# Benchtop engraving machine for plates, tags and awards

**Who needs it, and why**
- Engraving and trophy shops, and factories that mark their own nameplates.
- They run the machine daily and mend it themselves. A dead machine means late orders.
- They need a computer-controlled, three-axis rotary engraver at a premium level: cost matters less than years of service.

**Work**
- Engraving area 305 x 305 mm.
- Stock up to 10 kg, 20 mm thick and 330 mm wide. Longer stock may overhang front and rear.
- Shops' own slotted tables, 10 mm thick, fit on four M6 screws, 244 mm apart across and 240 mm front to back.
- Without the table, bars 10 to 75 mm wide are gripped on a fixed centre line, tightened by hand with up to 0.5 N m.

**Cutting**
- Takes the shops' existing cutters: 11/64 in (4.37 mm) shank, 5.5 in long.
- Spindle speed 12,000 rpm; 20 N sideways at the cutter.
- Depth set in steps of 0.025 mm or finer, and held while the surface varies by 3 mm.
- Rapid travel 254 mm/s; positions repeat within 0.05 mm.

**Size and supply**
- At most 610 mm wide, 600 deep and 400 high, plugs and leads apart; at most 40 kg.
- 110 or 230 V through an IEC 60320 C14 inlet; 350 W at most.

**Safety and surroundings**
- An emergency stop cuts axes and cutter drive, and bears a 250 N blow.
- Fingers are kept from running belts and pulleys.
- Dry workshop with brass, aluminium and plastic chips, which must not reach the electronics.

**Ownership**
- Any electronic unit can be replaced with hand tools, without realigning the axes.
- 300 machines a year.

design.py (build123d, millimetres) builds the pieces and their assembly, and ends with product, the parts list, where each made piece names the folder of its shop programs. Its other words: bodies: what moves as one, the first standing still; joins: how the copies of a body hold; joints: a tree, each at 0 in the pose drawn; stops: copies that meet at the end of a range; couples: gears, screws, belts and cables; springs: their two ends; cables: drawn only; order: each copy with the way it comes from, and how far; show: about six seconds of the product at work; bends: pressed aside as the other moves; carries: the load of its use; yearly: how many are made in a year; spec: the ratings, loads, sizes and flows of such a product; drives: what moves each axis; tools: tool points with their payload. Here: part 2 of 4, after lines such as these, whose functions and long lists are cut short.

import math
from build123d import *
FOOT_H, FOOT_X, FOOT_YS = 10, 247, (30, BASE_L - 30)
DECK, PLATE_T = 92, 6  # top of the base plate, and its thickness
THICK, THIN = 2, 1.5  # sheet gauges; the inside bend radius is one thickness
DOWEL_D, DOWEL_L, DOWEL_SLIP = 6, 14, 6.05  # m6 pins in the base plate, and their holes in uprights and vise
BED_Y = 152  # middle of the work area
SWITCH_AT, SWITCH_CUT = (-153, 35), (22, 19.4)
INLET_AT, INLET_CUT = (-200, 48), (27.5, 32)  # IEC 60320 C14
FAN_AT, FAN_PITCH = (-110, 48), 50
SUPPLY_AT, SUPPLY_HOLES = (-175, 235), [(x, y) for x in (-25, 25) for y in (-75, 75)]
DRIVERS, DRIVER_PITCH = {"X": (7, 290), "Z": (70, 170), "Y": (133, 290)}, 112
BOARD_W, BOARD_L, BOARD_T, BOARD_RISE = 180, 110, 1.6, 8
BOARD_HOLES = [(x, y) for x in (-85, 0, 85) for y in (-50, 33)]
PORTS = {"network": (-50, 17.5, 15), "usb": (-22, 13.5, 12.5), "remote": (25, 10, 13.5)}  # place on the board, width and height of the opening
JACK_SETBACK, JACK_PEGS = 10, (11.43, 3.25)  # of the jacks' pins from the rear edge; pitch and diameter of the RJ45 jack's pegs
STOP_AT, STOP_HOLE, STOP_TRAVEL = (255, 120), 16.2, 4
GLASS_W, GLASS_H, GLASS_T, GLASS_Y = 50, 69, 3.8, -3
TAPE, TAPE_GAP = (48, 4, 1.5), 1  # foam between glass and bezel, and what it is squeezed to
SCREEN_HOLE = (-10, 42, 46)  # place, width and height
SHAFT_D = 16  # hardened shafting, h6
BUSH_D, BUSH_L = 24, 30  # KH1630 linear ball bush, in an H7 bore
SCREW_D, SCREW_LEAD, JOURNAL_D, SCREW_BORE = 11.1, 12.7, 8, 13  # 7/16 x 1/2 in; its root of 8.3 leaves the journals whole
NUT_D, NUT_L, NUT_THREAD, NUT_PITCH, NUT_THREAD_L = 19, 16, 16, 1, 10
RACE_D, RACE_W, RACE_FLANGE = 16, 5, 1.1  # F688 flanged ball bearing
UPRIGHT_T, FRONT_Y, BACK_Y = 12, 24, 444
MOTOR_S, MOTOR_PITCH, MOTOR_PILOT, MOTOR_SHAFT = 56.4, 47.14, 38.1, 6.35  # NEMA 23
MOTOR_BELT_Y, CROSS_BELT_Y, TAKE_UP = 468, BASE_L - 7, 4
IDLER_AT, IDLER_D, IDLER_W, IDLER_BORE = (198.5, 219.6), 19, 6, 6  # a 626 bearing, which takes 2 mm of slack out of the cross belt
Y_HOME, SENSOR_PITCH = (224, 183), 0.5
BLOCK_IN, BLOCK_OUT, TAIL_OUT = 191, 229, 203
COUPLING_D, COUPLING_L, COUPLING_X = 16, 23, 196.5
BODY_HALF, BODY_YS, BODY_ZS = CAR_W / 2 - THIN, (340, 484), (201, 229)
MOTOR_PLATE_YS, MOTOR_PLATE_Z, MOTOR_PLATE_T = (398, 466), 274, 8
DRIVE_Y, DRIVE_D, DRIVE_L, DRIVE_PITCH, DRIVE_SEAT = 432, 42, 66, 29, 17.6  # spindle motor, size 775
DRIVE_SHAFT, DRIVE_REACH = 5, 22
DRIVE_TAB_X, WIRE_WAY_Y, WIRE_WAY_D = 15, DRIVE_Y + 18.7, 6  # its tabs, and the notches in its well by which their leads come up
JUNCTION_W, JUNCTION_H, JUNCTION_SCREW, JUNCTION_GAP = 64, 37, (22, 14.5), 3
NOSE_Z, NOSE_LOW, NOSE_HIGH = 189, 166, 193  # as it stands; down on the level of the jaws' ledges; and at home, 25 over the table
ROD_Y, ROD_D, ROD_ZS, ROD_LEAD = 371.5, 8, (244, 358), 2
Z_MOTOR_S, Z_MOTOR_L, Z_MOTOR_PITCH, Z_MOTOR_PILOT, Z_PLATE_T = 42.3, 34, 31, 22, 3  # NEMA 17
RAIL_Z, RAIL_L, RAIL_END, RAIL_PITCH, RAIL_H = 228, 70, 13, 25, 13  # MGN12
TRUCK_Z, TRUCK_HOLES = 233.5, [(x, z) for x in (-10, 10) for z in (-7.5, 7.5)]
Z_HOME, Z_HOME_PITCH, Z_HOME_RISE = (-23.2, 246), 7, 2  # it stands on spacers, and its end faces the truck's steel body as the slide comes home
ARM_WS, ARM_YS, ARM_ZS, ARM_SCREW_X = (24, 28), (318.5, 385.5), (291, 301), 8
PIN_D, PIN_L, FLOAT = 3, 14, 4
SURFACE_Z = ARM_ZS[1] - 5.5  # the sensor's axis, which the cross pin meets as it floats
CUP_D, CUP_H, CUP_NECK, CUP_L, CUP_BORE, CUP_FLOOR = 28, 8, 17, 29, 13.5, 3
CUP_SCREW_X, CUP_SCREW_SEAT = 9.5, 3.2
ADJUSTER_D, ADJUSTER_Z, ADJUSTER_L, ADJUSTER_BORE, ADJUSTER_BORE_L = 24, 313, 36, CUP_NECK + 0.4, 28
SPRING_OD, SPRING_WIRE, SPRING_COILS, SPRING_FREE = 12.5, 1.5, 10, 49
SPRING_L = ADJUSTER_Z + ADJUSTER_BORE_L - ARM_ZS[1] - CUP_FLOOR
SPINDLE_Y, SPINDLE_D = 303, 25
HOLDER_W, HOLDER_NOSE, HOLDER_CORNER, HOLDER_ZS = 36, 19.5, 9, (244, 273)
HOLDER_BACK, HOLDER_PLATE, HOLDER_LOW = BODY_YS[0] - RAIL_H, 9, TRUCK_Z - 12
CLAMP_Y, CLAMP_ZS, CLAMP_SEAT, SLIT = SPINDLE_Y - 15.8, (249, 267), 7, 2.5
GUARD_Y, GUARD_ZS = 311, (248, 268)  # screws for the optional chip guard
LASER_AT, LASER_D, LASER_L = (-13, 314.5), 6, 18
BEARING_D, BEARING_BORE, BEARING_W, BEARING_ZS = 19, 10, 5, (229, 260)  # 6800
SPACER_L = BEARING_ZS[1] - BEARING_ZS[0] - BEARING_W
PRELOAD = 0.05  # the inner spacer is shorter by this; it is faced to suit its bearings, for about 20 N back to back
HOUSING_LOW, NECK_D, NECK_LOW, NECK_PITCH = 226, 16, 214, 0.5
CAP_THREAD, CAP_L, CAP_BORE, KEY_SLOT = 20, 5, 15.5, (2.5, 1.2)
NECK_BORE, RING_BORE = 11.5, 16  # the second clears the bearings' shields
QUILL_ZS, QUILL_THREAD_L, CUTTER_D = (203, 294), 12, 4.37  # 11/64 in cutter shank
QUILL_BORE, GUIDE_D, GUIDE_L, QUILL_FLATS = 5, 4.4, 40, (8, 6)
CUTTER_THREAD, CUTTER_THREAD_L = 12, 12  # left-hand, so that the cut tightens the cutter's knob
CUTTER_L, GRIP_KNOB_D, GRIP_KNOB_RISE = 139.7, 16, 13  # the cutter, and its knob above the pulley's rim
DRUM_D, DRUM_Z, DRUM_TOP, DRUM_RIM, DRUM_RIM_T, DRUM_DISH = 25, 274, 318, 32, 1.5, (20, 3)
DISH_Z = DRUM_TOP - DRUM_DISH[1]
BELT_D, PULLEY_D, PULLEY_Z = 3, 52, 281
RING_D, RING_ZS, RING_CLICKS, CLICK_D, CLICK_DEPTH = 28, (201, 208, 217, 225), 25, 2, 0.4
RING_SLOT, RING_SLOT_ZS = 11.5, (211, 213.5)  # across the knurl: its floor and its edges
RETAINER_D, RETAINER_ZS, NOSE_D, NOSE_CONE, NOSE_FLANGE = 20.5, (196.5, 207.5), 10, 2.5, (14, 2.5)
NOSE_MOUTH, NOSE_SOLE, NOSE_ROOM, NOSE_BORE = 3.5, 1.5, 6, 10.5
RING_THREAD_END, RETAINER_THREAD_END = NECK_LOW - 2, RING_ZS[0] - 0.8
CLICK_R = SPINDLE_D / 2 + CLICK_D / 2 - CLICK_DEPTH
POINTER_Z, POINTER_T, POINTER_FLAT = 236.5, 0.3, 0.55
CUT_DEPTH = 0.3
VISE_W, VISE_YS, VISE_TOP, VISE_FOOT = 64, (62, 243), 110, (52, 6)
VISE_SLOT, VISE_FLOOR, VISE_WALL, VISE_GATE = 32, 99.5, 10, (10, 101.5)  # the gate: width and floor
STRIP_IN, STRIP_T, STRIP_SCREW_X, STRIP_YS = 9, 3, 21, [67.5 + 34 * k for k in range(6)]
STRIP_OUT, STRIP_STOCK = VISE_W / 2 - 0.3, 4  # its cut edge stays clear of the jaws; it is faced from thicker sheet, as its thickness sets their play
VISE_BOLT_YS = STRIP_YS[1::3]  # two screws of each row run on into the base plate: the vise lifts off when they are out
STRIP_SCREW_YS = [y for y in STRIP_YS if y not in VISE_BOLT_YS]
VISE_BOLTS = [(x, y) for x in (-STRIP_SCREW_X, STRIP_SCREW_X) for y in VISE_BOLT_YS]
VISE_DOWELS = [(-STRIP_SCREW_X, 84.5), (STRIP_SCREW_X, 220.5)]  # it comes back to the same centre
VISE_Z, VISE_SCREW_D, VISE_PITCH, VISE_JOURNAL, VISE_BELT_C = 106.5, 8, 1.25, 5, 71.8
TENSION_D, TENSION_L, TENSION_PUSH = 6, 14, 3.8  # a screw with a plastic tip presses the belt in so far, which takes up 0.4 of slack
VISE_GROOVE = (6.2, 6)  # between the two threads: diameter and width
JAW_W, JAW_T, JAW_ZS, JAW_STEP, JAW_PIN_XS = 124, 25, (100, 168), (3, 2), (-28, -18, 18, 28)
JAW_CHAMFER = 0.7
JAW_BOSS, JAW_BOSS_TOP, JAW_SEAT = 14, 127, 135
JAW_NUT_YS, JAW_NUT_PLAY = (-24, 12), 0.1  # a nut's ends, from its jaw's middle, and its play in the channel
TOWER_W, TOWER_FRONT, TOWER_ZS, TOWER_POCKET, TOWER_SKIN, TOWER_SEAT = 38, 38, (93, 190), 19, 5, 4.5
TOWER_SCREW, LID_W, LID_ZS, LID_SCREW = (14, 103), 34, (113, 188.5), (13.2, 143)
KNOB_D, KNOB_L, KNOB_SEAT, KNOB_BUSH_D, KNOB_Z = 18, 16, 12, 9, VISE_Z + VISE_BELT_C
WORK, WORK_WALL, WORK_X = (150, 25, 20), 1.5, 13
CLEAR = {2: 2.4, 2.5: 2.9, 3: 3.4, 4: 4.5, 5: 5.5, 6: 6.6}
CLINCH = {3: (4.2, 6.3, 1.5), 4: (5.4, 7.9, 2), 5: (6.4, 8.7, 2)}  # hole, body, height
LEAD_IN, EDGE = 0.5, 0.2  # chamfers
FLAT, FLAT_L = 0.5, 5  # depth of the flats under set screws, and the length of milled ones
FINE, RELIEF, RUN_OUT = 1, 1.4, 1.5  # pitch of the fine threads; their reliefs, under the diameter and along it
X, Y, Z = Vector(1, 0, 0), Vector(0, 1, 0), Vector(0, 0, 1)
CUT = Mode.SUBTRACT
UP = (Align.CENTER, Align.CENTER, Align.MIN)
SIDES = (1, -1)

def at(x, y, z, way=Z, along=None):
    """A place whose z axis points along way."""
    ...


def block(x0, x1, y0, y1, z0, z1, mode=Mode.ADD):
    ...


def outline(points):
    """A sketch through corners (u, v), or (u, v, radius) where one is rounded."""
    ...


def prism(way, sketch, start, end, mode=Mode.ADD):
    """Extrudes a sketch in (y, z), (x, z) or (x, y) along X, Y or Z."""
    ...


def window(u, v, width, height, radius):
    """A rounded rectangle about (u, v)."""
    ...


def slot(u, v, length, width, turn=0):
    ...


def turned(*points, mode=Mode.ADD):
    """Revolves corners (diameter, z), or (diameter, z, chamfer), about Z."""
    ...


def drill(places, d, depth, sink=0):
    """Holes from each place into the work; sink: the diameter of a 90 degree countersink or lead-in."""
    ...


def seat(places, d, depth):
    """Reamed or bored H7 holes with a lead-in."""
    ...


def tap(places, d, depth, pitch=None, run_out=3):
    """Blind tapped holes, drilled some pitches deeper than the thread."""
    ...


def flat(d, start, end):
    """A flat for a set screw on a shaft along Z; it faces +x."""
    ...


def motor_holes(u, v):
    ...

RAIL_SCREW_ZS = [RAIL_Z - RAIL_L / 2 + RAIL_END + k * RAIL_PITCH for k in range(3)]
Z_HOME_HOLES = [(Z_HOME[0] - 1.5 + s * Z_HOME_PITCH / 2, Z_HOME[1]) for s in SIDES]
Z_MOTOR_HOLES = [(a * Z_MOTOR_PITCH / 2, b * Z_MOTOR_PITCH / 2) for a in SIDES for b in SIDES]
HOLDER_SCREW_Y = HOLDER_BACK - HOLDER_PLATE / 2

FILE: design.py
def make_spindle_block():
    half, front, (low, top), c = HOLDER_W / 2, SPINDLE_Y - HOLDER_NOSE, HOLDER_ZS, HOLDER_CORNER
    with BuildPart() as holder:
        prism(Z, outline([(-half + c, front), (half - c, front), (half, front + c), (half, HOLDER_BACK), (-half, HOLDER_BACK), (-half, front + c)]), low, top)
        block(-half, half, HOLDER_BACK - HOLDER_PLATE, HOLDER_BACK, HOLDER_LOW, top)
        block(-ARM_WS[0] / 2, ARM_WS[0] / 2, HOLDER_BACK - HOLDER_PLATE, HOLDER_BACK, top, ARM_ZS[0])  # rises between the belt's runs
        seat([at(0, SPINDLE_Y, top), at(0, SPINDLE_Y, low, -Z)], SPINDLE_D, top - low)
        block(-SLIT / 2, SLIT / 2, front, SPINDLE_Y, low, top, CUT)  # split clamp
        for z in CLAMP_ZS:
            drill([at(half, CLAMP_Y, z, X)], 6, half - CLAMP_SEAT)
            drill([at(half, CLAMP_Y, z, X)], CLEAR[3], half)
            drill([at(0, CLAMP_Y, z, X)], 3, half)
        tap([at(half, GUARD_Y, z, X) for z in GUARD_ZS], 3, 4.8, run_out=2)
        drill([at(x, HOLDER_BACK, TRUCK_Z + z, Y) for x, z in TRUCK_HOLES], CLEAR[3], HOLDER_PLATE)
        tap([at(s * ARM_SCREW_X, HOLDER_SCREW_Y, ARM_ZS[0]) for s in SIDES], 4, 11.5)
        drill([at(LASER_AT[0], LASER_AT[1], top)], LASER_D + 0.1, top - low)
        drill([at(-half, LASER_AT[1], low + LASER_L / 2, -X)], 2, half + LASER_AT[0])
    return holder.part


def make_z_arm():  # it rises between the belt's two runs
    t, (nose, tail), (front, back) = ARM_ZS[1] - ARM_ZS[0], ARM_WS, ARM_YS
    with BuildPart() as arm:
        prism(Z, outline([(-nose / 2, front, 2), (nose / 2, front, 2), (tail / 2, back, 2), (-tail / 2, back, 2)]), 0, t)
        drill([at(0, ROD_Y, t)], ROD_D + 0.5, t)
        prism(Z, slot(0, ROD_Y, PIN_L + 3.6, PIN_D + 0.2, 90), 0, t, CUT)  # the cross pin keeps the screw from turning
        drill([at(s * ARM_SCREW_X, HOLDER_SCREW_Y, t) for s in SIDES], CLEAR[4], t)
        drill([at(s * CUP_SCREW_X, ROD_Y, 0, -Z) for s in SIDES], CLEAR[3], t)
        drill([at(s * CUP_SCREW_X, ROD_Y, 0, -Z) for s in SIDES], 6, CUP_SCREW_SEAT)
        tap([at(0, back, SURFACE_Z - ARM_ZS[0], Y)], 5, back - ROD_Y - PIN_L / 2, SENSOR_PITCH, 2)  # for the surface sensor
    return arm.part


def make_spring_cup():
    with BuildPart() as cup:
        turned((ROD_D + 0.1, 0), (CUP_D, 0, LEAD_IN), (CUP_D, CUP_H, 1.5), (CUP_NECK, CUP_H), (CUP_NECK, CUP_L, LEAD_IN), (CUP_BORE, CUP_L, LEAD_IN), (CUP_BORE, CUP_FLOOR), (ROD_D + 0.1, CUP_FLOOR))
        tap([at(s * CUP_SCREW_X, 0, 0, -Z) for s in SIDES], 3, 4.5)
    return cup.part


def make_adjuster():
    with BuildPart() as adjuster:  # knurled; its thread is M8 x 1
        turned((ADJUSTER_BORE, 0, LEAD_IN), (ADJUSTER_D, 0, LEAD_IN), (ADJUSTER_D, ADJUSTER_L, 1), (ROD_D, ADJUSTER_L), (ROD_D, ADJUSTER_BORE_L), (ADJUSTER_BORE, ADJUSTER_BORE_L))
    return adjuster.part


def make_pressure_spring():
    with BuildPart() as spring:
        Cylinder(SPRING_OD / 2, SPRING_L, align=UP)
        Cylinder(SPRING_OD / 2 - SPRING_WIRE, SPRING_L, align=UP, mode=CUT)
    return spring.part


# ================================================================ Spindle; heights are the machine's
def make_spindle_housing():
    top, floor = HOLDER_ZS[1], BEARING_ZS[0]
    with BuildPart() as housing:
        turned((NECK_BORE, NECK_LOW), (NECK_D, NECK_LOW, LEAD_IN), (NECK_D, HOUSING_LOW - 2), (NECK_D - 1, HOUSING_LOW - 2), (NECK_D - 1, HOUSING_LOW), (SPINDLE_D, HOUSING_LOW, LEAD_IN), (SPINDLE_D, top, LEAD_IN),
               (CAP_THREAD, top), (CAP_THREAD, top - CAP_L - RUN_OUT), (BEARING_D, top - CAP_L - RUN_OUT), (BEARING_D, floor), (RING_BORE, floor), (RING_BORE, floor - RUN_OUT), (NECK_BORE, floor - RUN_OUT))
        block(-SPINDLE_D, SPINDLE_D, -SPINDLE_D, POINTER_FLAT - SPINDLE_D / 2, HOUSING_LOW, POINTER_Z + 3.5, CUT)
        drill([at(0, -SPINDLE_D / 2, POINTER_Z, -Y)], 2, SPINDLE_D / 2 - 8)
    return housing.part


def make_bearing_cap():  # clamps the outer rings
    top, low = HOLDER_ZS[1], BEARING_ZS[1] + BEARING_W
    with BuildPart() as cap:
        turned((CAP_BORE, low), (BEARING_D - 0.4, low), (BEARING_D - 0.4, top - CAP_L), (CAP_THREAD, top - CAP_L, LEAD_IN), (CAP_THREAD, top, LEAD_IN), (CAP_BORE, top))
        block(-CAP_THREAD, CAP_THREAD, -KEY_SLOT[0] / 2, KEY_SLOT[0] / 2, top - KEY_SLOT[1], top, CUT)
    return cap.part


def spacer(outside, bore, length=SPACER_L):
    with BuildPart() as tube:
        turned((bore, 0), (outside, 0, EDGE), (outside, length, EDGE), (bore, length))
    return tube.part


def make_screw_spacer():  # between a lead screw's pair of bearings, faced to suit them
    return spacer(10.5, JOURNAL_D + 0.1, UPRIGHT_T - 2 * (RACE_W - RACE_FLANGE))


def make_inner_spacer():
    return spacer(12.5, BEARING_BORE + 0.1, SPACER_L - PRELOAD)


def make_outer_spacer():
    return spacer(BEARING_D - 0.6, RING_BORE)


def make_spindle_shaft():
    (low, top), collar, d = QUILL_ZS, BEARING_ZS[0], BEARING_BORE
    relief, guide = top - QUILL_THREAD_L, low + GUIDE_L
    with BuildPart() as shaft:
        turned((GUIDE_D, low), (9, low, LEAD_IN), (9, collar - 1), (12, collar - 1), (12, collar), (d, collar), (d, relief - 2), (d - RELIEF, relief - 2), (d - RELIEF, relief), (d, relief, LEAD_IN), (d, top, LEAD_IN), (QUILL_BORE, top), (QUILL_BORE, guide), (GUIDE_D, guide))
        for s in SIDES:  # spanner flats, to hold it while the pulley is tightened
            block(s * QUILL_FLATS[0] / 2, s * d, -d, d, low, low + QUILL_FLATS[1], CUT)
    return shaft.part


DRUM_THREAD_ZS = (QUILL_ZS[1] - QUILL_THREAD_L - 1, QUILL_ZS[1] + 0.5, DISH_Z - CUTTER_THREAD_L - 1.5)  # both ends of the shaft's thread, the end of the knob's


def make_spindle_pulley():  # a plain drum, which slides through the belt as Z moves
    low, rim, dish, d, (_, floor, end) = BEARING_ZS[1] + BEARING_W - PRELOAD, DRUM_TOP - DRUM_RIM_T, DRUM_DISH[0], BEARING_BORE, DRUM_THREAD_ZS
    with BuildPart() as drum:
        turned((d, low), (12.5, low), (12.5, DRUM_Z), (DRUM_D, DRUM_Z, LEAD_IN), (DRUM_D, rim), (DRUM_RIM, rim, EDGE), (DRUM_RIM, DRUM_TOP, LEAD_IN), (dish + 6, DRUM_TOP), (dish, DRUM_TOP - 2),
               (dish, DISH_Z), (CUTTER_THREAD, DISH_Z), (CUTTER_THREAD, end), (CUTTER_THREAD - FINE, end), (CUTTER_THREAD - FINE, floor), (d, floor))
    return drum.part


def make_depth_ring():  # one click is 0.02 mm
    low, knurl, scale_z, top = RING_ZS
    with BuildPart() as ring:
        turned((NOSE_BORE, low), (NECK_D, low, LEAD_IN), (NECK_D, knurl - 2), (NECK_D - RELIEF, knurl - 2), (NECK_D - RELIEF, knurl), (RING_D, knurl, 1), (RING_D, scale_z, 1), (SPINDLE_D, scale_z), (SPINDLE_D, top),
               (NECK_D, top), (NECK_D, RING_THREAD_END), (NECK_D - NECK_PITCH, RING_THREAD_END), (NECK_D - NECK_PITCH, RING_THREAD_END - RUN_OUT), (NOSE_BORE, RING_THREAD_END - RUN_OUT))
        with Locations((0, 0, scale_z)):
            with PolarLocations(CLICK_R, RING_CLICKS, -90):
                Cylinder(CLICK_D / 2, top - scale_z, align=UP, mode=CUT)
        block(RING_SLOT, RING_D, -RING_D, RING_D, *RING_SLOT_ZS, CUT)
    return ring.part


def make_retainer():
    (low, top), floor = RETAINER_ZS, RING_ZS[0] - NOSE_FLANGE[1]
    with BuildPart() as retainer:  # knurled; its thread is M16 x 1
        turned((NOSE_D + 0.1, low), (RETAINER_D, low, 1), (RETAINER_D, top, LEAD_IN), (NECK_D, top), (NECK_D, RETAINER_THREAD_END), (NECK_D - FINE, RETAINER_THREAD_END), (NECK_D - FINE, floor), (NOSE_D + 0.1, floor))
    return retainer.part


def make_nose():
    (flange, thick), top = NOSE_FLANGE, RING_ZS[0]
    with BuildPart() as nose:
        turned((NOSE_MOUTH, NOSE_Z), (NOSE_D, NOSE_Z, NOSE_CONE), (NOSE_D, top - thick), (flange, top - thick), (flange, top), (NOSE_ROOM, top), (NOSE_ROOM, NOSE_Z + NOSE_SOLE), (NOSE_MOUTH, NOSE_Z + NOSE_SOLE))
        drill([at(0, -NOSE_D / 2, NOSE_Z + 4.5, -Y)], 3, NOSE_D)  # chips leave here
    return nose.part


def make_pointer():  # a leaf spring, whose tongue clicks into the ring's grooves
    tip, neck = RING_ZS[2] + 3 - POINTER_Z, HOUSING_LOW + 1 - POINTER_Z
    with BuildPart() as pointer:
        prism(Z, outline([(-0.4, tip), (0.4, tip), (0.4, neck - 1.8), (3.2, neck + 1), (3.2, 3.4, 1), (-3.2, 3.4, 1), (-3.2, neck + 1), (-0.4, neck - 1.8)]), 0, POINTER_T)
        drill([at(0, 0, POINTER_T)], CLEAR[2], POINTER_T)
    return pointer.part


# ================================================================ Vise
STRIP_TOP, NUT_SHOULDER = VISE_TOP + STRIP_T, VISE_TOP - 0.1


def make_vise_base():
    (front, back), half, (foot, rise) = VISE_YS, VISE_W / 2, VISE_FOOT
    with BuildPart() as base:
        block(-half, half, front, back, DECK + rise, VISE_TOP)
        block(-foot / 2, foot / 2, front, back, DECK, DECK + rise)
        prism(Z, window(0, (front + back) / 2, VISE_SLOT, back - front - 2 * VISE_WALL, 4.5), VISE_FLOOR, VISE_TOP, CUT)
        block(-VISE_GATE[0] / 2, VISE_GATE[0] / 2, front, front + VISE_WALL, VISE_GATE[1], VISE_TOP, CUT)  # the screw drops in here
        drill([at(0, back, VISE_Z, Y)], VISE_JOURNAL + 0.1, VISE_WALL)
        tap([at(s * STRIP_SCREW_X, y, VISE_TOP) for s in SIDES for y in STRIP_SCREW_YS], 3, 6)
        tap([at(s * TOWER_SCREW[0], front, TOWER_SCREW[1], -Y) for s in SIDES], 3, 6.5, run_out=2)
        drill([at(x, y, VISE_TOP) for x, y in VISE_BOLTS], CLEAR[4], VISE_TOP - DECK)
        seat([at(x, y, DECK, -Z) for x, y in VISE_DOWELS], DOWEL_SLIP, DOWEL_L - PLATE_T + 1)
    return base.part


def make_vise_strip():
    with BuildPart() as strip:
        prism(Z, window(0, 0, STRIP_OUT - STRIP_IN, VISE_YS[1] - VISE_YS[0], 1), 0, STRIP_T)
        for d, ys in ((3, STRIP_SCREW_YS), (4, VISE_BOLT_YS)):
            drill([at(STRIP_SCREW_X - STRIP_X, y - sum(VISE_YS) / 2, STRIP_T) for y in ys], CLEAR[d], STRIP_T, sink=2.24 * d)
    return strip.part


STRIP_X = (STRIP_OUT + STRIP_IN) / 2


def make_vise_jaw():  # it grips toward +y
    (low, top), half, (step, drop) = JAW_ZS, JAW_T / 2, JAW_STEP
    with BuildPart() as jaw:
        block(-JAW_W / 2, JAW_W / 2, -half, half, low, top)
        chamfer(jaw.edges().group_by(Axis.Z)[-1], JAW_CHAMFER)
        block(-VISE_W / 2 - 0.1, VISE_W / 2 + 0.1, -half, half, low, STRIP_TOP, CUT)  # straddles the base
        block(-JAW_W / 2, JAW_W / 2, half - step, half, top - drop, top, CUT)  # ledge for the work
        drill([at(x, -2, top) for x in JAW_PIN_XS], 3.2, 10)  # for fixture pins
        drill([at(0, 0, top)], 9.5, top - JAW_SEAT)
        drill([at(0, 0, top)], CLEAR[5], top - STRIP_TOP)
        seat([at(0, 0, STRIP_TOP, -Z)], JAW_BOSS, JAW_BOSS_TOP - STRIP_TOP + 1)
    return jaw.part


def make_vise_nut():  # one is tapped right-hand, one left-hand
    half, (tail, head) = (VISE_SLOT - JAW_NUT_PLAY) / 2, JAW_NUT_YS
    with BuildPart() as nut:
        block(-half, half, tail, head, VISE_FLOOR + 0.5, NUT_SHOULDER)
        block(0.3 - STRIP_IN, STRIP_IN - 0.3, tail, head, NUT_SHOULDER, STRIP_TOP)
        turned((0, STRIP_TOP), (JAW_BOSS - 0.1, STRIP_TOP), (JAW_BOSS - 0.1, JAW_BOSS_TOP), (0, JAW_BOSS_TOP))
        tap([at(0, 0, JAW_BOSS_TOP)], 5, 9.5)
        drill([at(0, head, VISE_Z, Y)], VISE_SCREW_D, head - tail)
    return nut.part


POCKET_Y = TOWER_FRONT + TOWER_SKIN
VISE_PULLEY_Y = POCKET_Y + 0.2
VISE_SCREW_YS = (TOWER_FRONT + 1.8, VISE_PULLEY_Y + 16, VISE_YS[1] - VISE_WALL - 0.1, VISE_YS[1] - 2)
VISE_HUB_Y, VISE_BELT_Y = VISE_SCREW_YS[1] - 3.5, VISE_PULLEY_Y + 4.5  # of the pulleys' set screws, and of the belt's middle
TENSION_Z = (VISE_Z + KNOB_Z) / 2


def make_vise_screw():  # z is the machine's y; M8 left-hand in front of the groove, right-hand behind it
    (start, first, last, end), d, j, (root, width) = VISE_SCREW_YS, VISE_SCREW_D, VISE_JOURNAL, VISE_GROOVE
    near, far = BED_Y - width / 2, BED_Y + width / 2
    with BuildPart() as screw:
        turned((0, start), (j, start, LEAD_IN), (j, first), (d, first, 1), (d, near, 0.8), (root, near), (root, far), (d, far, 0.8), (d, last, 1), (j, last), (j, end, LEAD_IN), (0, end))
        flat(j, VISE_HUB_Y - FLAT_L / 2, VISE_HUB_Y + FLAT_L / 2)
    return screw.part


def make_vise_upright():
    (low, top), half, back = TOWER_ZS, TOWER_W / 2, VISE_YS[0]
    with BuildPart() as upright:
        block(-half, half, TOWER_FRONT, back, low, top)
        prism(Y, slot(0, TENSION_Z, VISE_BELT_C + TOWER_POCKET, TOWER_POCKET, 90), POCKET_Y, back, CUT)  # for the belt
        drill([at(-half, VISE_BELT_Y, TENSION_Z, -X)], TENSION_D, half)  # M6 for its tension screw
        prism(Y, window(0, sum(LID_ZS) / 2, LID_W, LID_ZS[1] - LID_ZS[0], 3.5), back - THICK, back, CUT)
        seat([at(0, TOWER_FRONT, KNOB_Z, -Y)], KNOB_BUSH_D, TOWER_SKIN)
        drill([at(0, POCKET_Y, VISE_Z, Y)], VISE_JOURNAL + 0.1, TOWER_SKIN - 1.5)
        tap([at(s * LID_SCREW[0], back - THICK, LID_SCREW[1], Y) for s in SIDES], 3, 5.5)
        fixings = [at(s * TOWER_SCREW[0], TOWER_FRONT, TOWER_SCREW[1], -Y) for s in SIDES]
        drill(fixings, CLEAR[3], back - TOWER_FRONT)
        drill(fixings, 6, TOWER_SEAT)
    return upright.part


def make_vise_lid():
    with BuildPart() as lid:
        prism(Y, window(0, sum(LID_ZS) / 2, LID_W - 0.4, LID_ZS[1] - LID_ZS[0] - 0.4, 3.5), -THICK, 0)
        drill([at(s * LID_SCREW[0], 0, LID_SCREW[1], Y) for s in SIDES], CLEAR[3], THICK)
        drill([at(0, 0, KNOB_Z, Y)], VISE_JOURNAL + 0.1, THICK)  # the knob shaft's second bearing
    return lid.part


KNOB_Y = TOWER_FRONT - 2.2
KNOB_SHAFT_D, KNOB_SHAFT_L = VISE_JOURNAL - 0.04, VISE_YS[0] - KNOB_Y + KNOB_SEAT
KNOB_FLATS = (KNOB_SEAT / 2, VISE_HUB_Y - KNOB_Y + KNOB_SEAT)


def make_knob_shaft():
    with BuildPart() as shaft:
        turned((0, 0), (KNOB_SHAFT_D, 0, LEAD_IN), (KNOB_SHAFT_D, KNOB_SHAFT_L, LEAD_IN), (0, KNOB_SHAFT_L))
        for z in KNOB_FLATS:
            flat(KNOB_SHAFT_D, z - FLAT_L / 2, z + FLAT_L / 2)
    return shaft.part


def make_workpiece():
    length, width, height = WORK
    with BuildPart() as tube:
        Box(*WORK)
        Box(length, width - 2 * WORK_WALL, height - 2 * WORK_WALL, mode=CUT)
    return tube.part


# ================================================================ Boards
def make_main_board():
    with BuildPart() as board:
        prism(Z, window(0, 0, BOARD_W, BOARD_L, 2), 0, BOARD_T)
        drill([at(x, y, BOARD_T) for x, y in BOARD_HOLES], 3.2, BOARD_T)
        drill([at(PORTS["network"][0] + s * JACK_PEGS[0] / 2, BOARD_L / 2 - JACK_SETBACK + 2, BOARD_T) for s in SIDES], JACK_PEGS[1], BOARD_T)
    return board.part


def make_junction_board():
    with BuildPart() as board:
        prism(Z, window(0, 0, JUNCTION_W, JUNCTION_H, 2), 0, BOARD_T)
        drill([at(s * JUNCTION_SCREW[0], JUNCTION_SCREW[1], BOARD_T) for s in SIDES], 3.2, BOARD_T)
    return board.part

# ================================================================ Bought: fasteners
def shank(d, length, top=0):
    return (0, -length), (d, -length, 0.12 * d), (d, top)


def hexagon(across_flats):
    with BuildSketch(mode=Mode.PRIVATE) as sketch:
        RegularPolygon(across_flats / 2, 6, major_radius=False)
    return sketch.sketch


def dome(d, rim, height, crown):
    """A domed head: its diameter, the height of its rim, its whole height and the diameter of its flat crown."""
    with BuildSketch(mode=Mode.PRIVATE) as half:
        with BuildLine():
            Polyline((crown / 2, height), (0, height), (0, 0), (d / 2, 0), (d / 2, rim))
            SagittaArc((d / 2, rim), (crown / 2, height), -0.15 * (height - rim))
        make_face()
    revolve(Plane.XZ.location * half.sketch, Axis.Z)


def make_cap_screw(d, length):  # ISO 4762
    head, key = {2: (3.8, 1.5), 3: (5.5, 2.5), 4: (7, 3), 5: (8.5, 4), 6: (10, 5)}[d]
    with BuildPart() as screw:
        turned(*shank(d, length), (head, 0), (head, d, 0.1 * d), (0, d))
        prism(Z, hexagon(key), 0.45 * d, d, CUT)
    return screw.part


def make_pan_screw(d, length):  # ISO 7045
    head, height = {2: (4, 1.6), 3: (5.6, 2.4), 4: (8, 3.1)}[d]
    with BuildPart() as screw:
        turned(*shank(d, length), (0, 0))
        dome(head, 0.45 * height, height, 0.6 * head)
        with Locations((0, 0, height)):
            for turn in (0, 90):
                Box(d, 0.22 * d, 1.2 * height, rotation=(0, 0, turn), mode=CUT)
    return screw.part


def make_button_screw(d, length):  # ISO 7380
    head, height, key = {3: (5.7, 1.65, 2), 4: (7.6, 2.2, 2.5), 6: (10.5, 3.3, 4)}[d]
    with BuildPart() as screw:
        turned(*shank(d, length), (0, 0))
        dome(head, 0.15 * height, height, 1.25 * key)
        prism(Z, hexagon(key), 0.4 * height, height, CUT)
    return screw.part


def make_sunk_screw(d, length):  # ISO 10642
    with BuildPart() as screw:
        turned(*shank(d, length, -0.62 * d), (2.24 * d, 0), (0, 0))
        prism(Z, hexagon(0.64 * d), -0.44 * d, 0, CUT)
    return screw.part


def make_set_screw(d, length):  # ISO 4026
    with BuildPart() as screw:
        turned(*shank(d, length), (0, 0))
        prism(Z, hexagon(d / 2), -0.39 * length, 0, CUT)
    return screw.part


def make_nut(d, across_flats, height):  # ISO 4032 and ISO 4035
    with BuildPart() as nut:
        prism(Z, hexagon(across_flats), 0, height)
        turned((d, 0), (across_flats, 0), (1.16 * across_flats, 0.06 * across_flats), (1.16 * across_flats, height - 0.06 * across_flats), (across_flats, height), (d, height), mode=Mode.INTERSECT)
    return nut.part


def make_nylon_nut():  # ISO 10511 M4
    with BuildPart() as nut:
        add(make_nut(4, 7, 3.2))
        turned((4, 3.2), (6.6, 3.2), (6.6, 5, 0.5), (4, 5))
    return nut.part


def make_clinch_nut(d):
    hole, body, height = CLINCH[d]
    with BuildPart() as nut:
        turned((d, -0.9), (hole, -0.9), (hole, 0), (body, 0), (body, height), (d, height))
    return nut.part


def make_sleeve(bore, outside, length):  # washers, spacers, standoffs and bumpers
    with BuildPart() as sleeve:
        turned((bore, 0), (outside, 0), (outside, length), (bore, length))
    return sleeve.part


def make_dowel():  # ISO 2338
    with BuildPart() as dowel:
        turned((0, 0), (DOWEL_D, 0, 0.1 * DOWEL_D), (DOWEL_D, DOWEL_L, 0.1 * DOWEL_D), (0, DOWEL_L))
    return dowel.part


def make_pin(d, length):  # cross pin, clinch stud
    with BuildPart() as pin:
        turned((0, 0), (d, 0), (d, length, 0.1 * d), (0, length))
    return pin.part


WASHERS = {2: (2.2, 5, 0.3), 4: (4.3, 9, 0.8)}  # ISO 7089
SPRING_WASHER = (4.1, 7.6, 0.9)  # DIN 127, pressed flat
TOOTHED_WASHER = (4.3, 8, 0.5)  # DIN 6797 A, pressed flat
STANDOFF_L = MOTOR_PLATE_Z - BODY_ZS[1]


def make_toothed_washer():
    with BuildPart() as washer:
        add(make_sleeve(*TOOTHED_WASHER))
        with PolarLocations(TOOTHED_WASHER[1] / 2, 8):
            Box(2, 1.2, 2, mode=CUT)
    return washer.part


def make_standoff(length):
    with BuildPart() as standoff:
        prism(Z, Rot(0, 0, 30) * hexagon(7), 0, length)
        turned((0, 0), (8.26, 0, 0.56), (8.26, length, 0.56), (0, length), mode=Mode.INTERSECT)
        turned(*shank(4, 8, -1.05), (3.1, -1.05), (3.1, 0), (0, 0))
        drill([at(0, 0, length)], 4, 8)
    return standoff.part


# ================================================================ Bought: guides and drives, all but the X screw and the round belt
def make_linear_bush():
    with BuildPart() as bush:
        turned((SHAFT_D + 0.06, 0), (BUSH_D, 0, LEAD_IN), (BUSH_D, BUSH_L, LEAD_IN), (SHAFT_D + 0.06, BUSH_L))
    return bush.part


def make_flanged_ring(d):  # F688 or FR4, outer ring with its shields; z = 0 under the flange
    low, top = RACE_FLANGE - RACE_W, RACE_FLANGE
    with BuildPart() as ring:
        turned((11, low + 0.3), (14, low + 0.3), (14, low), (d, low, 0.2), (d, 0), (d + 2, 0), (d + 2, top), (14, top), (14, top - 0.3), (11, top - 0.3))
    return ring.part


def make_flanged_inner_ring(bore):
    with BuildPart() as ring:
        turned((bore, RACE_FLANGE - RACE_W), (10.6, RACE_FLANGE - RACE_W), (10.6, RACE_FLANGE), (bore, RACE_FLANGE))
    return ring.part


def make_spindle_ring():  # 6800, outer ring with its shields
    with BuildPart() as ring:
        turned((13.3, 0.3), (16.5, 0.3), (16.5, 0), (BEARING_D, 0, EDGE), (BEARING_D, BEARING_W, EDGE), (16.5, BEARING_W), (16.5, BEARING_W - 0.3), (13.3, BEARING_W - 0.3))
    return ring.part


def make_spindle_inner_ring():
    with BuildPart() as ring:
        turned((BEARING_BORE, 0, EDGE), (12.9, 0), (12.9, BEARING_W), (BEARING_BORE, BEARING_W, EDGE))
    return ring.part


def make_idler():  # 626, outer ring with its shields
    with BuildPart() as ring:
        turned((10.6, 0.3), (16, 0.3), (16, 0), (IDLER_D, 0, EDGE), (IDLER_D, IDLER_W, EDGE), (16, IDLER_W), (16, IDLER_W - 0.3), (10.6, IDLER_W - 0.3))
    return ring.part


# The lead screws come with their ends machined; their helix isn't drawn
LOCK_NUT_H, END_FLOAT = 4, 0.9
Y_SCREW_YS = (FRONT_Y + UPRIGHT_T - RACE_W, FRONT_Y + UPRIGHT_T + RACE_FLANGE + END_FLOAT, BACK_Y - RACE_FLANGE, BACK_Y + UPRIGHT_T + RACE_FLANGE + LOCK_NUT_H + LEAD_IN, CROSS_BELT_Y + 6)  # front end, three shoulders, rear end
X_SCREW_XS = (-COUPLING_X - 11, RACE_FLANGE + END_FLOAT - BLOCK_IN, BLOCK_IN - RACE_FLANGE, TAIL_OUT + RACE_FLANGE + LOCK_NUT_H + 0.9)


def make_y_screw():  # z is the machine's y; M8 x 1 behind the rear bearings, then the pulleys' journal
    start, first, last, step, end = Y_SCREW_YS
    with BuildPart() as screw:
        turned((0, start), (JOURNAL_D, start, LEAD_IN), (JOURNAL_D, first), (SCREW_D, first), (SCREW_D, last), (JOURNAL_D, last), (JOURNAL_D, step, LEAD_IN), (MOTOR_SHAFT, step), (MOTOR_SHAFT, end, LEAD_IN), (0, end))
        hub = belt_plane(HTD) - HTD["hub_l"] / 2
        for y in (MOTOR_BELT_Y + hub, CROSS_BELT_Y - hub):  # between the flats it is round, for the outer bearing
            flat(MOTOR_SHAFT, y - FLAT_L / 2, y + FLAT_L / 2)
    return screw.part


def make_x_screw():  # z is the machine's x; M8 x 1 at the right end
    start, first, last, end = X_SCREW_XS
    with BuildPart() as screw:
        turned((0, start), (6, start, LEAD_IN), (6, LEAD_IN - COUPLING_X), (JOURNAL_D, LEAD_IN - COUPLING_X, LEAD_IN), (JOURNAL_D, first), (SCREW_D, first), (SCREW_D, last), (JOURNAL_D, last), (JOURNAL_D, end, LEAD_IN), (0, end))
        flat(6, start, -COUPLING_X)
    return screw.part


def make_lead_nut():  # preloaded, with an M16 x 1 nose; z = 0 at its shoulder
    bore = SCREW_D + 0.1
    with BuildPart() as nut:
        turned((bore, -NUT_THREAD_L), (NUT_THREAD, -NUT_THREAD_L, LEAD_IN), (NUT_THREAD, 0), (NUT_D, 0), (NUT_D, NUT_L, LEAD_IN), (bore, NUT_L))
        block(-NUT_D, NUT_D, -1.5, 1.5, NUT_L - 2, NUT_L, CUT)  # for the key
    return nut.part


def stepper_section(side, corner, head=0):
    """A stepper's square, with room in its corners for screw heads."""
    with BuildSketch(mode=Mode.PRIVATE) as sketch:
        Rectangle(side, side)
        chamfer(sketch.vertices(), corner)
        if head:
            with PolarLocations(MOTOR_PITCH / math.sqrt(2) + 5, 4, 45):
                SlotCenterToCenter(10, 2 * head, mode=CUT)
    return sketch.sketch


MOTOR_FLANGE, MOTOR_CAP = 5, 14


def make_stepper(length):  # NEMA 23: flange, stator and rear cap
    with BuildPart() as case:
        prism(Z, stepper_section(MOTOR_S, 4), -MOTOR_FLANGE, 0)
        prism(Z, stepper_section(MOTOR_S - 0.4, 4, 4.8), MOTOR_CAP - length, -MOTOR_FLANGE)
        prism(Z, stepper_section(MOTOR_S, 4, 4.8), -length, MOTOR_CAP - length)
        Cylinder(MOTOR_PILOT / 2, 1.6, align=UP)
        drill([at(x, y, 0) for x, y in motor_holes(0, 0)], 5.1, MOTOR_FLANGE)
        drill([at(0, 0, 1.6)], MOTOR_SHAFT + 0.1, length - 1)
        drill([at(0, 0, -8)], 30.4, length - 16)
    return case.part


def make_stepper_rotor(length, reach):
    with BuildPart() as rotor:
        turned((0, 3 - length), (MOTOR_SHAFT, 3 - length), (MOTOR_SHAFT, 8.1 - length), (30, 8.1 - length), (30, -8.1), (MOTOR_SHAFT, -8.1), (MOTOR_SHAFT, reach, 0.4), (0, reach))
        flat(MOTOR_SHAFT, 6, reach)
    return rotor.part


def make_z_motor():  # NEMA 17, non-captive: its rotor is the screw's nut
    with BuildPart() as case:
        prism(Z, stepper_section(Z_MOTOR_S, 4.5), -Z_MOTOR_L, 0)
        Cylinder(Z_MOTOR_PILOT / 2, 2, align=UP)
        drill([at(x, y, 0) for x, y in Z_MOTOR_HOLES], 3, 4.5)
        drill([at(0, 0, 2)], ROD_D + 1, Z_MOTOR_L + 2)
        drill([at(0, 0, -1)], 24.1, Z_MOTOR_L - 10)
    return case.part


def make_z_rotor():
    with BuildPart() as rotor:
        turned((ROD_D + 0.1, 9.1 - Z_MOTOR_L), (24, 9.1 - Z_MOTOR_L), (24, -1.1), (ROD_D + 0.1, -1.1))
    return rotor.part


PIN_Z = ARM_ZS[1] - PIN_D / 2


def make_z_screw():  # Tr8 x 2 below the pin, M8 x 1 at the top; heights are the machine's
    with BuildPart() as rod:
        turned((0, ROD_ZS[0]), (ROD_D, ROD_ZS[0], LEAD_IN), (ROD_D, ROD_ZS[1], 1), (0, ROD_ZS[1]))
        drill([at(0, ROD_D / 2, PIN_Z, Y)], PIN_D, ROD_D)
    return rod.part


DRIVE_TAB = (0.5, 4.8, 5)


def make_spindle_motor():  # its tabs are on the end cap
    with BuildPart() as can:
        turned((0, -DRIVE_L - 4), (16, -DRIVE_L - 4, 1), (16, -DRIVE_L), (DRIVE_D, -DRIVE_L, 1), (DRIVE_D, 0, 1), (17.5, 0), (17.5, 4.5, LEAD_IN), (0, 4.5))
        drill([at(s * DRIVE_PITCH / 2, 0, 0) for s in SIDES], 4, 5)
        drill([at(0, 0, 4.5)], DRIVE_SHAFT + 0.1, DRIVE_L + 6)
        drill([at(0, 0, -8)], 28.4, DRIVE_L - 16)
        with Locations(*[(s * DRIVE_TAB_X, 0, -DRIVE_L - DRIVE_TAB[2]) for s in SIDES]):
            Box(*DRIVE_TAB, align=UP)
    return can.part


def make_armature():  # the flat faces +y
    with BuildPart() as rotor:
        turned((0, -DRIVE_L - 1), (DRIVE_SHAFT, -DRIVE_L - 1), (DRIVE_SHAFT, 8.1 - DRIVE_L), (28, 8.1 - DRIVE_L), (28, -8.1), (DRIVE_SHAFT, -8.1), (DRIVE_SHAFT, DRIVE_REACH, 0.3), (0, DRIVE_REACH))
        block(-DRIVE_SHAFT, DRIVE_SHAFT, DRIVE_SHAFT / 2 - FLAT, DRIVE_SHAFT, 8, DRIVE_REACH, CUT)
    return rotor.part


COUPLING_SCREWS = [(3 - FLAT, 3), (MOTOR_SHAFT / 2 - FLAT, COUPLING_L - 3)]  # where each tip bears: radius, place along the axis


def make_coupling():
    with BuildPart() as coupling:
        turned((6, 0), (COUPLING_D, 0, LEAD_IN), (COUPLING_D, COUPLING_L, LEAD_IN), (MOTOR_SHAFT, COUPLING_L), (MOTOR_SHAFT, 11), (6, 11))
        drill([at(COUPLING_D / 2, 0, z, X) for r, z in COUPLING_SCREWS], 3, COUPLING_D / 2)
        for k in range(4):  # the cuts that let it flex
            with Locations(at(0, 0, 8.5 + 2 * k) * Rot(0, 0, 90 * k) * Pos(3, 0)):
                Box(COUPLING_D, COUPLING_D + 1, 0.6, mode=CUT)
    return coupling.part


# Toothed drives: teeth, pitch, pitch line above the tips, tooth height, belt's back and width; pulley's face, flange diameter and thickness, hub diameter and length
HTD = dict(teeth=20, pitch=3, line=0.38, tooth=1.15, back=0.8, width=9, face=10.3, flange=23, rim=1.2, hub=14, hub_l=7.5)
CLAMPED = {**HTD, "hub": 20, "hub_l": 9}
GT3 = dict(teeth=16, pitch=3, line=0.38, tooth=1.15, back=0.8, width=6, face=7, flange=18, rim=1, hub=18, hub_l=7)  # the knob's 0.5 N m pulls 65 N, half of what this belt bears
HUB_SCREW, HUB_SLIT = (3, -6.3, 4.1), 1  # the seat of a clamp hub's screw, and the width of its slits


def belt_plane(kind):
    """From a pulley's hub end to the middle of its belt."""
    return kind["hub_l"] + kind["rim"] + kind["face"] / 2


def pitch_radius(kind):
    return kind["teeth"] * kind["pitch"] / (2 * math.pi)


def toothed_pulley(kind, bore):
    pitch, hub_l, rim, face = kind["pitch"], kind["hub_l"], kind["rim"], kind["face"]
    tips = pitch_radius(kind) - kind["line"]
    with BuildSketch() as teeth:
        Circle(tips)
        with PolarLocations(tips, kind["teeth"]):
            SlotOverall(2 * kind["tooth"] + 0.25, 0.66 * pitch, mode=CUT)
    with BuildPart() as pulley:
        turned((0, 0), (kind["hub"], 0, 0.3), (kind["hub"], hub_l), (0, hub_l))
        for z in (hub_l, hub_l + rim + face):
            turned((0, z), (kind["flange"], z), (kind["flange"], z + rim), (0, z + rim))
        prism(Z, teeth.sketch, hub_l + rim, hub_l + rim + face)
        drill([at(0, 0, 0, -Z)], bore, hub_l + 2 * rim + face)
    return pulley.part


def make_toothed_pulley(kind, bore):  # with a set screw
    with BuildPart() as pulley:
        add(toothed_pulley(kind, bore))
        drill([at(kind["hub"] / 2, 0, kind["hub_l"] / 2, X)], 3, kind["hub"] / 2)
    return pulley.part


def make_squaring_pulley():  # its slit hub clamps at any angle: with it slack, the left screw is turned until the gantry is square
    r, length, (head, y, z) = CLAMPED["hub"] / 2, CLAMPED["hub_l"], HUB_SCREW
    with BuildPart() as pulley:
        add(toothed_pulley(CLAMPED, MOTOR_SHAFT))
        block(-HUB_SLIT / 2, HUB_SLIT / 2, -r, 0, 0, length, CUT)
        block(-r, r, -r, 0, length - HUB_SLIT, length, CUT)
        drill([at(r, y, z, X)], 6, r - head)
        drill([at(r, y, z, X)], CLEAR[3], r)
        drill([at(0, y, z, X)], 3, r)
    return pulley.part


def make_tension_screw():  # its tip is at z = 0
    with BuildPart() as screw:
        turned((0, TENSION_D / 2), (TENSION_D, TENSION_D / 2), (TENSION_D, TENSION_L, LEAD_IN), (0, TENSION_L))
        with Locations((0, 0, TENSION_D / 2)):
            Sphere(TENSION_D / 2, arc_size2=0, align=(Align.CENTER, Align.CENTER, Align.MAX))
        prism(Z, hexagon(TENSION_D / 2), TENSION_L - 3.5, TENSION_L, CUT)
    return screw.part


def belt_line(wheels, out=0):
    """Runs and arcs, clockwise round wheels (x, y, radius); one with a negative radius bears on the belt's back."""
    runs = []
    for (x1, y1, r1), (x2, y2, r2) in zip(wheels, wheels[1:] + wheels[:1]):
        a = math.atan2(y2 - y1, x2 - x1) + math.acos((r1 - r2) / math.hypot(x2 - x1, y2 - y1))
        normal = Vector(math.cos(a), math.sin(a))
        runs.append(Edge.make_line(Vector(x1, y1) + normal * (r1 + out), Vector(x2, y2) + normal * (r2 + out)))
    return [edge for run, after in zip(runs, runs[1:] + runs[:1]) for edge in (run, Edge.make_tangent_arc(run @ 1, run % 1, after @ 0))]


def make_toothed_belt(kind, centres, idler=None, first_tooth=0):  # round two equal pulleys, at the origin and on +x; idler: place and diameter
    pitch, radius = kind["pitch"], pitch_radius(kind)
    wheels = [(0, 0, radius), (centres, 0, radius)] + ([(*idler[:2], -idler[2] / 2 - kind["back"])] if idler else [])
    line = belt_line(wheels)
    length = sum(edge.length for edge in line)

    def point(s, inward):
        s %= length
        for edge in line:
            if s <= edge.length:
                return tuple(edge @ (s / edge.length) + (edge % (s / edge.length)).cross(Z) * inward)[:2]
            s -= edge.length

    tooth = [(-0.3, 0), (-0.15, kind["tooth"]), (0.15, kind["tooth"]), (0.3, 0)]
    inside = [point(first_tooth + (k + u) * pitch, kind["line"] - 0.08 + h) for k in range(round(length / pitch)) for u, h in tooth]
    with BuildPart() as belt:
        prism(Z, Face(Wire(belt_line(wheels, kind["back"]))), -kind["width"] / 2, kind["width"] / 2)
        prism(Z, outline(inside), -kind["width"], kind["width"], CUT)
    return belt.part


def make_round_belt():  # round the drum, at the origin, and the motor's pulley, on +x
    line = belt_line([(0, 0, (DRUM_D + BELT_D) / 2), (DRIVE_Y - SPINDLE_Y, 0, PULLEY_D / 2)])
    with BuildPart() as belt:
        with BuildSketch(Plane(origin=line[0] @ 0, z_dir=line[0] % 0)):
            Circle(BELT_D / 2)
        sweep(path=Wire(line))
    return belt.part


RAIL_TOP, RAIL_SINK, TRUCK_L = 8, 4.5, 34.7


def rail_section(play):
    half = [(6 + play, -play), (6 + play, 3.6), (5 + play, 4.6), (5 + play, 5.4), (6 + play, 6.4), (6 + play, RAIL_TOP + play)]
    return outline(half + [(-u, v) for u, v in half[::-1]])


def make_rail():  # MGN12, along x
    with BuildPart() as rail:
        prism(X, rail_section(0), -RAIL_L / 2, RAIL_L / 2)
        places = [at(z - RAIL_Z, 0, RAIL_TOP) for z in RAIL_SCREW_ZS]
        drill(places, 3.5, RAIL_TOP)
        drill(places, 6, RAIL_SINK)
    return rail.part


def make_truck():
    with BuildPart() as truck:
        block(-10.85, 10.85, -13.5, 13.5, 3, RAIL_H)
        block(-TRUCK_L / 2, TRUCK_L / 2, -13, 13, 3, RAIL_H - 0.5)
        prism(X, rail_section(0.05), -TRUCK_L, TRUCK_L, CUT)
        drill([at(z, x, RAIL_H) for x, z in TRUCK_HOLES], 3, 3.5)
    return truck.part


def make_cutter():  # 11/64 in, half-round point of 60 degrees; heights are the machine's
    tip = NOSE_Z - CUT_DEPTH
    with BuildPart() as cutter:
        turned((0, tip), (0.2, tip), (CUTTER_D, tip + 3.6), (CUTTER_D, tip + CUTTER_L, 0.3), (0, tip + CUTTER_L))
        block(0.05, CUTTER_D, -CUTTER_D, CUTTER_D, tip, tip + 7, CUT)
    return cutter.part


CUTTER_SCREW_Z = DRUM_TOP + 3


def make_cutter_knob():  # knurled for the fingers; with its set screw slack, the cutter slides down to zero on the nose
    low, top = DISH_Z - CUTTER_THREAD_L, DRUM_TOP + GRIP_KNOB_RISE
    with BuildPart() as knob:
        turned((GUIDE_D, low), (CUTTER_THREAD, low, LEAD_IN), (CUTTER_THREAD, DISH_Z), (GRIP_KNOB_D, DISH_Z, LEAD_IN), (GRIP_KNOB_D, top, 1), (GUIDE_D, top, 0.3))
        with Locations((0, 0, CUTTER_SCREW_Z + 2)):
            with PolarLocations(GRIP_KNOB_D / 2, 30):
                Box(0.7, 0.7, GRIP_KNOB_RISE, rotation=(0, 0, 45), align=UP, mode=CUT)
        drill([at(GRIP_KNOB_D / 2, 0, CUTTER_SCREW_Z, X)], 3, GRIP_KNOB_D / 2)
    return knob.part


def make_knob_bush():  # flanged sintered bush, r7 outside; z = 0 under the flange
    with BuildPart() as bush:
        turned((VISE_JOURNAL, -3), (KNOB_BUSH_D + 0.03, -3, 0.3), (KNOB_BUSH_D + 0.03, 0), (13, 0), (13, 2), (VISE_JOURNAL, 2))
    return bush.part


def make_knob():
    with BuildPart() as knob:
        turned((0, 0), (KNOB_D, 0, LEAD_IN), (KNOB_D, KNOB_L, 1), (9, KNOB_L), (9, KNOB_L - 1.5), (0, KNOB_L - 1.5))
        with PolarLocations(KNOB_D / 2 + 0.6, 8, 22.5):
            Cylinder(1.8, KNOB_L, align=UP, mode=CUT)
        drill([at(0, 0, 0, -Z)], VISE_JOURNAL, KNOB_SEAT)
        drill([at(KNOB_D / 2, 0, KNOB_SEAT / 2, X)], 3, KNOB_D / 2)
    return knob.part


# ================================================================ Bought: electrics
SENSOR_L, SHORT_SENSOR_L, FLAT_SENSOR = 18, 10, (18, 8, 5)


def make_sensor(length):  # M5 x 0.5; its face is at z = 0
    with BuildPart() as sensor:
        turned((0, 0), (5, 0, 0.3), (5, length), (0, length))
    return sensor.part


def make_flat_sensor():
    with BuildPart() as sensor:
        Box(*FLAT_SENSOR, align=UP)
        drill([at(x - Z_HOME[0], 0, FLAT_SENSOR[2]) for x, z in Z_HOME_HOLES], 2.2, FLAT_SENSOR[2], sink=2.24 * 2)
    return sensor.part


def make_laser():
    with BuildPart() as laser:
        turned((0, 1), (3, 1), (3, 0), (LASER_D, 0, 0.3), (LASER_D, LASER_L), (0, LASER_L))
    return laser.part


SCREEN_BACK = 8


def make_screen():  # glass in front of z = 0, its controller behind
    with BuildPart() as screen:
        prism(Z, window(0, GLASS_Y, GLASS_W, GLASS_H, 1), 0, GLASS_T)
        prism(Z, window(0, SCREEN_HOLE[0], SCREEN_HOLE[1] - 2, SCREEN_HOLE[2] - 2, 1), -SCREEN_BACK, 0)
    return screen.part


def make_screen_tape():
    with BuildPart() as tape:
        Box(*TAPE, align=UP)
    return tape.part


STOP_COLLAR, STOP_RISE, STOP_DEEP = 5, 20, 28


def make_stop_body():  # with its contact block
    with BuildPart() as body:
        turned((0, -16), (16, -16), (16, 0), (22, 0), (22, STOP_COLLAR, LEAD_IN), (13.1, STOP_COLLAR), (13.1, -2), (0, -2))
        prism(Z, window(0, 0, 12, 10, 1), -STOP_DEEP, -16)
        with Locations((0, 0, -STOP_DEEP - 3)):
            with GridLocations(7, 6, 2, 2):
                Box(2.8, 0.5, 6)
    return body.part


def make_stop_head():
    under = STOP_COLLAR + STOP_TRAVEL
    with BuildPart() as head:
        turned((0, 2.5), (13, 2.5), (13, under), (22.6, under), (22.6, STOP_TRAVEL + 0.5), (25, STOP_TRAVEL + 0.5), (26.5, 12), (29, 13), (29, STOP_RISE), (0, STOP_RISE))
        fillet(head.edges().group_by(Axis.Z)[-1], 4)
    return head.part


def make_stop_nut():
    with BuildPart() as nut:
        turned((16, 0), (20, 0), (20, 4), (16, 4))
        with PolarLocations(10, 12):
            Cylinder(1, 4, align=UP, mode=CUT)
    return nut.part


SWITCH_DEEP, SWITCH_TABS, SWITCH_TILT = 20, [(u, v) for u in (0, 7) for v in (-5.5, 5.5)], 10


def make_switch():
    (width, length), end = (SWITCH_CUT[0] - 0.3, SWITCH_CUT[1] - 0.5), SWITCH_CUT[1] / 2
    with BuildPart() as housing:
        prism(Z, window(0, 0, 21, 24, 1), 0, 2)
        chamfer(housing.edges().group_by(Axis.Z)[-1], 0.5)
        block(-length / 2, length / 2, -width / 2, width / 2, -12.5, 0)
        for s in SIDES:  # snaps
            prism(Y, outline([(s * (end - 0.3), -THICK), (s * (end + 0.45), -THICK - 0.3), (s * (end - 0.3), -8)]), -4.8, 4.8)
        block(-8.45, 8.45, -10.15, 10.15, -4.6, 2, CUT)
        with Locations(at(0, 0, 1, Y)):
            Cylinder(0.65, 21.2, mode=CUT)
        for u, v in SWITCH_TABS:
            block(u - 0.4, u + 0.4, v - 2.4, v + 2.4, -SWITCH_DEEP, -12.5)
    return housing.part


def make_rocker():  # about its pivot
    reach, rise = 7.8, 7.8 * math.tan(math.radians(SWITCH_TILT))
    with BuildPart() as rocker:
        prism(Y, outline([(0, 1.3), (reach, 1.3 + rise), (reach, -2), (-reach, -2), (-reach, 1.3 + rise)]), -10, 10)
        with Locations(at(0, 0, 0, Y)):
            Cylinder(0.6, 21.1)
    return rocker.part


INLET_DEEP, INLET_PINS = 32, {"live": (-7, 3), "neutral": (7, 3), "earth": (0, 7)}


def make_inlet():  # IEC 60320 C14, with its fuse drawer
    (width, height), end = INLET_CUT, INLET_CUT[0] / 2
    with BuildPart() as inlet:
        prism(Z, window(0, 0, 31, 36, 2), 0, 3)
        prism(Z, window(0, 0, width - 0.4, height - 0.4, 2.3), -24, 0)
        prism(Z, outline([(-12.3, -3.3), (12.3, -3.3), (12.3, 8.3), (7.3, 13.3), (-7.3, 13.3), (-12.3, 8.3)]), -13.5, 3, CUT)
        for u, v in INLET_PINS.values():
            block(u - 1, u + 1, v - 2, v + 2, -14, 1.5)
            block(u - 0.4, u + 0.4, v - 3.15, v + 3.15, -INLET_DEEP, -24)
        for s in SIDES:  # snaps
            prism(Y, outline([(s * (end - 0.5), -THICK - 0.1), (s * (end + 0.6), -THICK - 0.1), (s * (end - 0.5), -THICK - 7)]), -4, 4)
        prism(Z, window(0, -10.2, 24, 8, 0.5), 1.5, 3, CUT)
        prism(Z, window(0, -10.2, 23, 7, 0.5), 1.5, 3)
    return inlet.part


SUPPLY_SIZE, SUPPLY_STEP, TERMINAL_H = (115, 215, 30), 17, 19.5
TERMINAL_XS = [50 - 9.5 * k for k in range(9)]  # three +48 V, three 0 V, earth, neutral, live


def make_supply():  # its terminals face +y, under a cover
    width, length, height = SUPPLY_SIZE
    edge = length / 2 - SUPPLY_STEP
    with BuildPart() as supply:
        block(-width / 2, width / 2, -length / 2, edge, 0, height)
        block(-width / 2, width / 2, edge, length / 2, 0, 1.5)
        block(TERMINAL_XS[-1] - 5.5, TERMINAL_XS[0] + 5.5, edge, length / 2 - 2, 0, TERMINAL_H - 2.5)
        with Locations(*[(x, edge + 8.5, 0) for x in TERMINAL_XS]):
            Cylinder(3.3, TERMINAL_H, align=UP)
        for x in TERMINAL_XS + [TERMINAL_XS[-1] - 9.5]:
            block(x + 4, x + 5.5, edge, length / 2 - 2, 0, height - 5)
        block(TERMINAL_XS[-1] - 5.5, TERMINAL_XS[0] + 5.5, edge, length / 2, height - 5, height - 4)
        prism(Z, Sketch([slot(8 * k, 25, 100, 4, 90).face() for k in range(-6, 7)]), height - 1, height, CUT)  # vents
        drill([at(0, 38 - length / 2, height)], 60, 1)  # fan
        drill([at(x, y, 0, -Z) for x, y in SUPPLY_HOLES], 4, 4)
    return supply.part


DRIVER_SIZE, DRIVER_EAR, DRIVER_PLUG = (118, 75.5, 34), 3, (9, 18)
DRIVER_PLUGS = {"step": (-30, 30), "power": (8, 10), "motor": (28, 20)}  # place and width


def make_driver():  # its terminals face +y
    (width, length, height), (out, z) = DRIVER_SIZE, DRIVER_PLUG
    with BuildPart() as driver:
        block(-width / 2 - 2, width / 2 + 2, -length / 2, length / 2, 0, DRIVER_EAR)
        block(-51, 51, -length / 2, length / 2, 0, height)
        for k in range(-5, 6):  # cooling fins
            block(9 * k - 2.5, 9 * k + 2.5, -length / 2, 0, height - 8, height, CUT)
        for x, wide in DRIVER_PLUGS.values():
            block(x - wide / 2, x + wide / 2, length / 2, length / 2 + out, z - 7, z + 7)
        drill([at(s * DRIVER_PITCH / 2, 0, DRIVER_EAR) for s in SIDES], CLEAR[4], DRIVER_EAR)
    return driver.part


FAN_S, FAN_T, FAN_HUB = 60, 25, 31


def make_fan():  # it blows toward -z
    with BuildPart() as frame:
        for z in (0, FAN_T - 4):
            prism(Z, window(0, 0, FAN_S, FAN_S, 4), z, z + 4)
        Cylinder(FAN_S / 2 - 0.2, FAN_T, align=UP)
        with PolarLocations(FAN_PITCH / math.sqrt(2) - 2, 4, 45):
            Box(12, 8, FAN_T, align=UP)
        drill([at(0, 0, FAN_T)], FAN_S - 3, FAN_T)
        turned((0, 0), (FAN_HUB, 0), (FAN_HUB, 3), (8, 3), (8, 15), (0, 15))
        with PolarLocations(FAN_S / 4 + 6.5, 3, -90):
            Box(FAN_S / 4, 3.8, 3, align=UP)
        drill([at(a * FAN_PITCH / 2, b * FAN_PITCH / 2, FAN_T) for a in SIDES for b in SIDES], 4.3, FAN_T)
    return frame.part


def make_fan_rotor():
    with BuildPart() as rotor:
        turned((8.1, 3.1), (FAN_HUB, 3.1), (FAN_HUB, FAN_T - 0.5, 1), (0, FAN_T - 0.5), (0, 15.1), (8.1, 15.1))
        with Locations((0, 0, 14)):
            with PolarLocations(19.5, 7):
                Box(13, 1, 21, rotation=(38, 0, 0))
    return rotor.part


FOOT_SEAT = 2.8


def make_foot():
    with BuildPart() as foot:
        turned((4.3, 0), (25, 0), (22, -FOOT_H, 1), (9, -FOOT_H), (9, -FOOT_SEAT), (4.3, -FOOT_SEAT))
    return foot.part
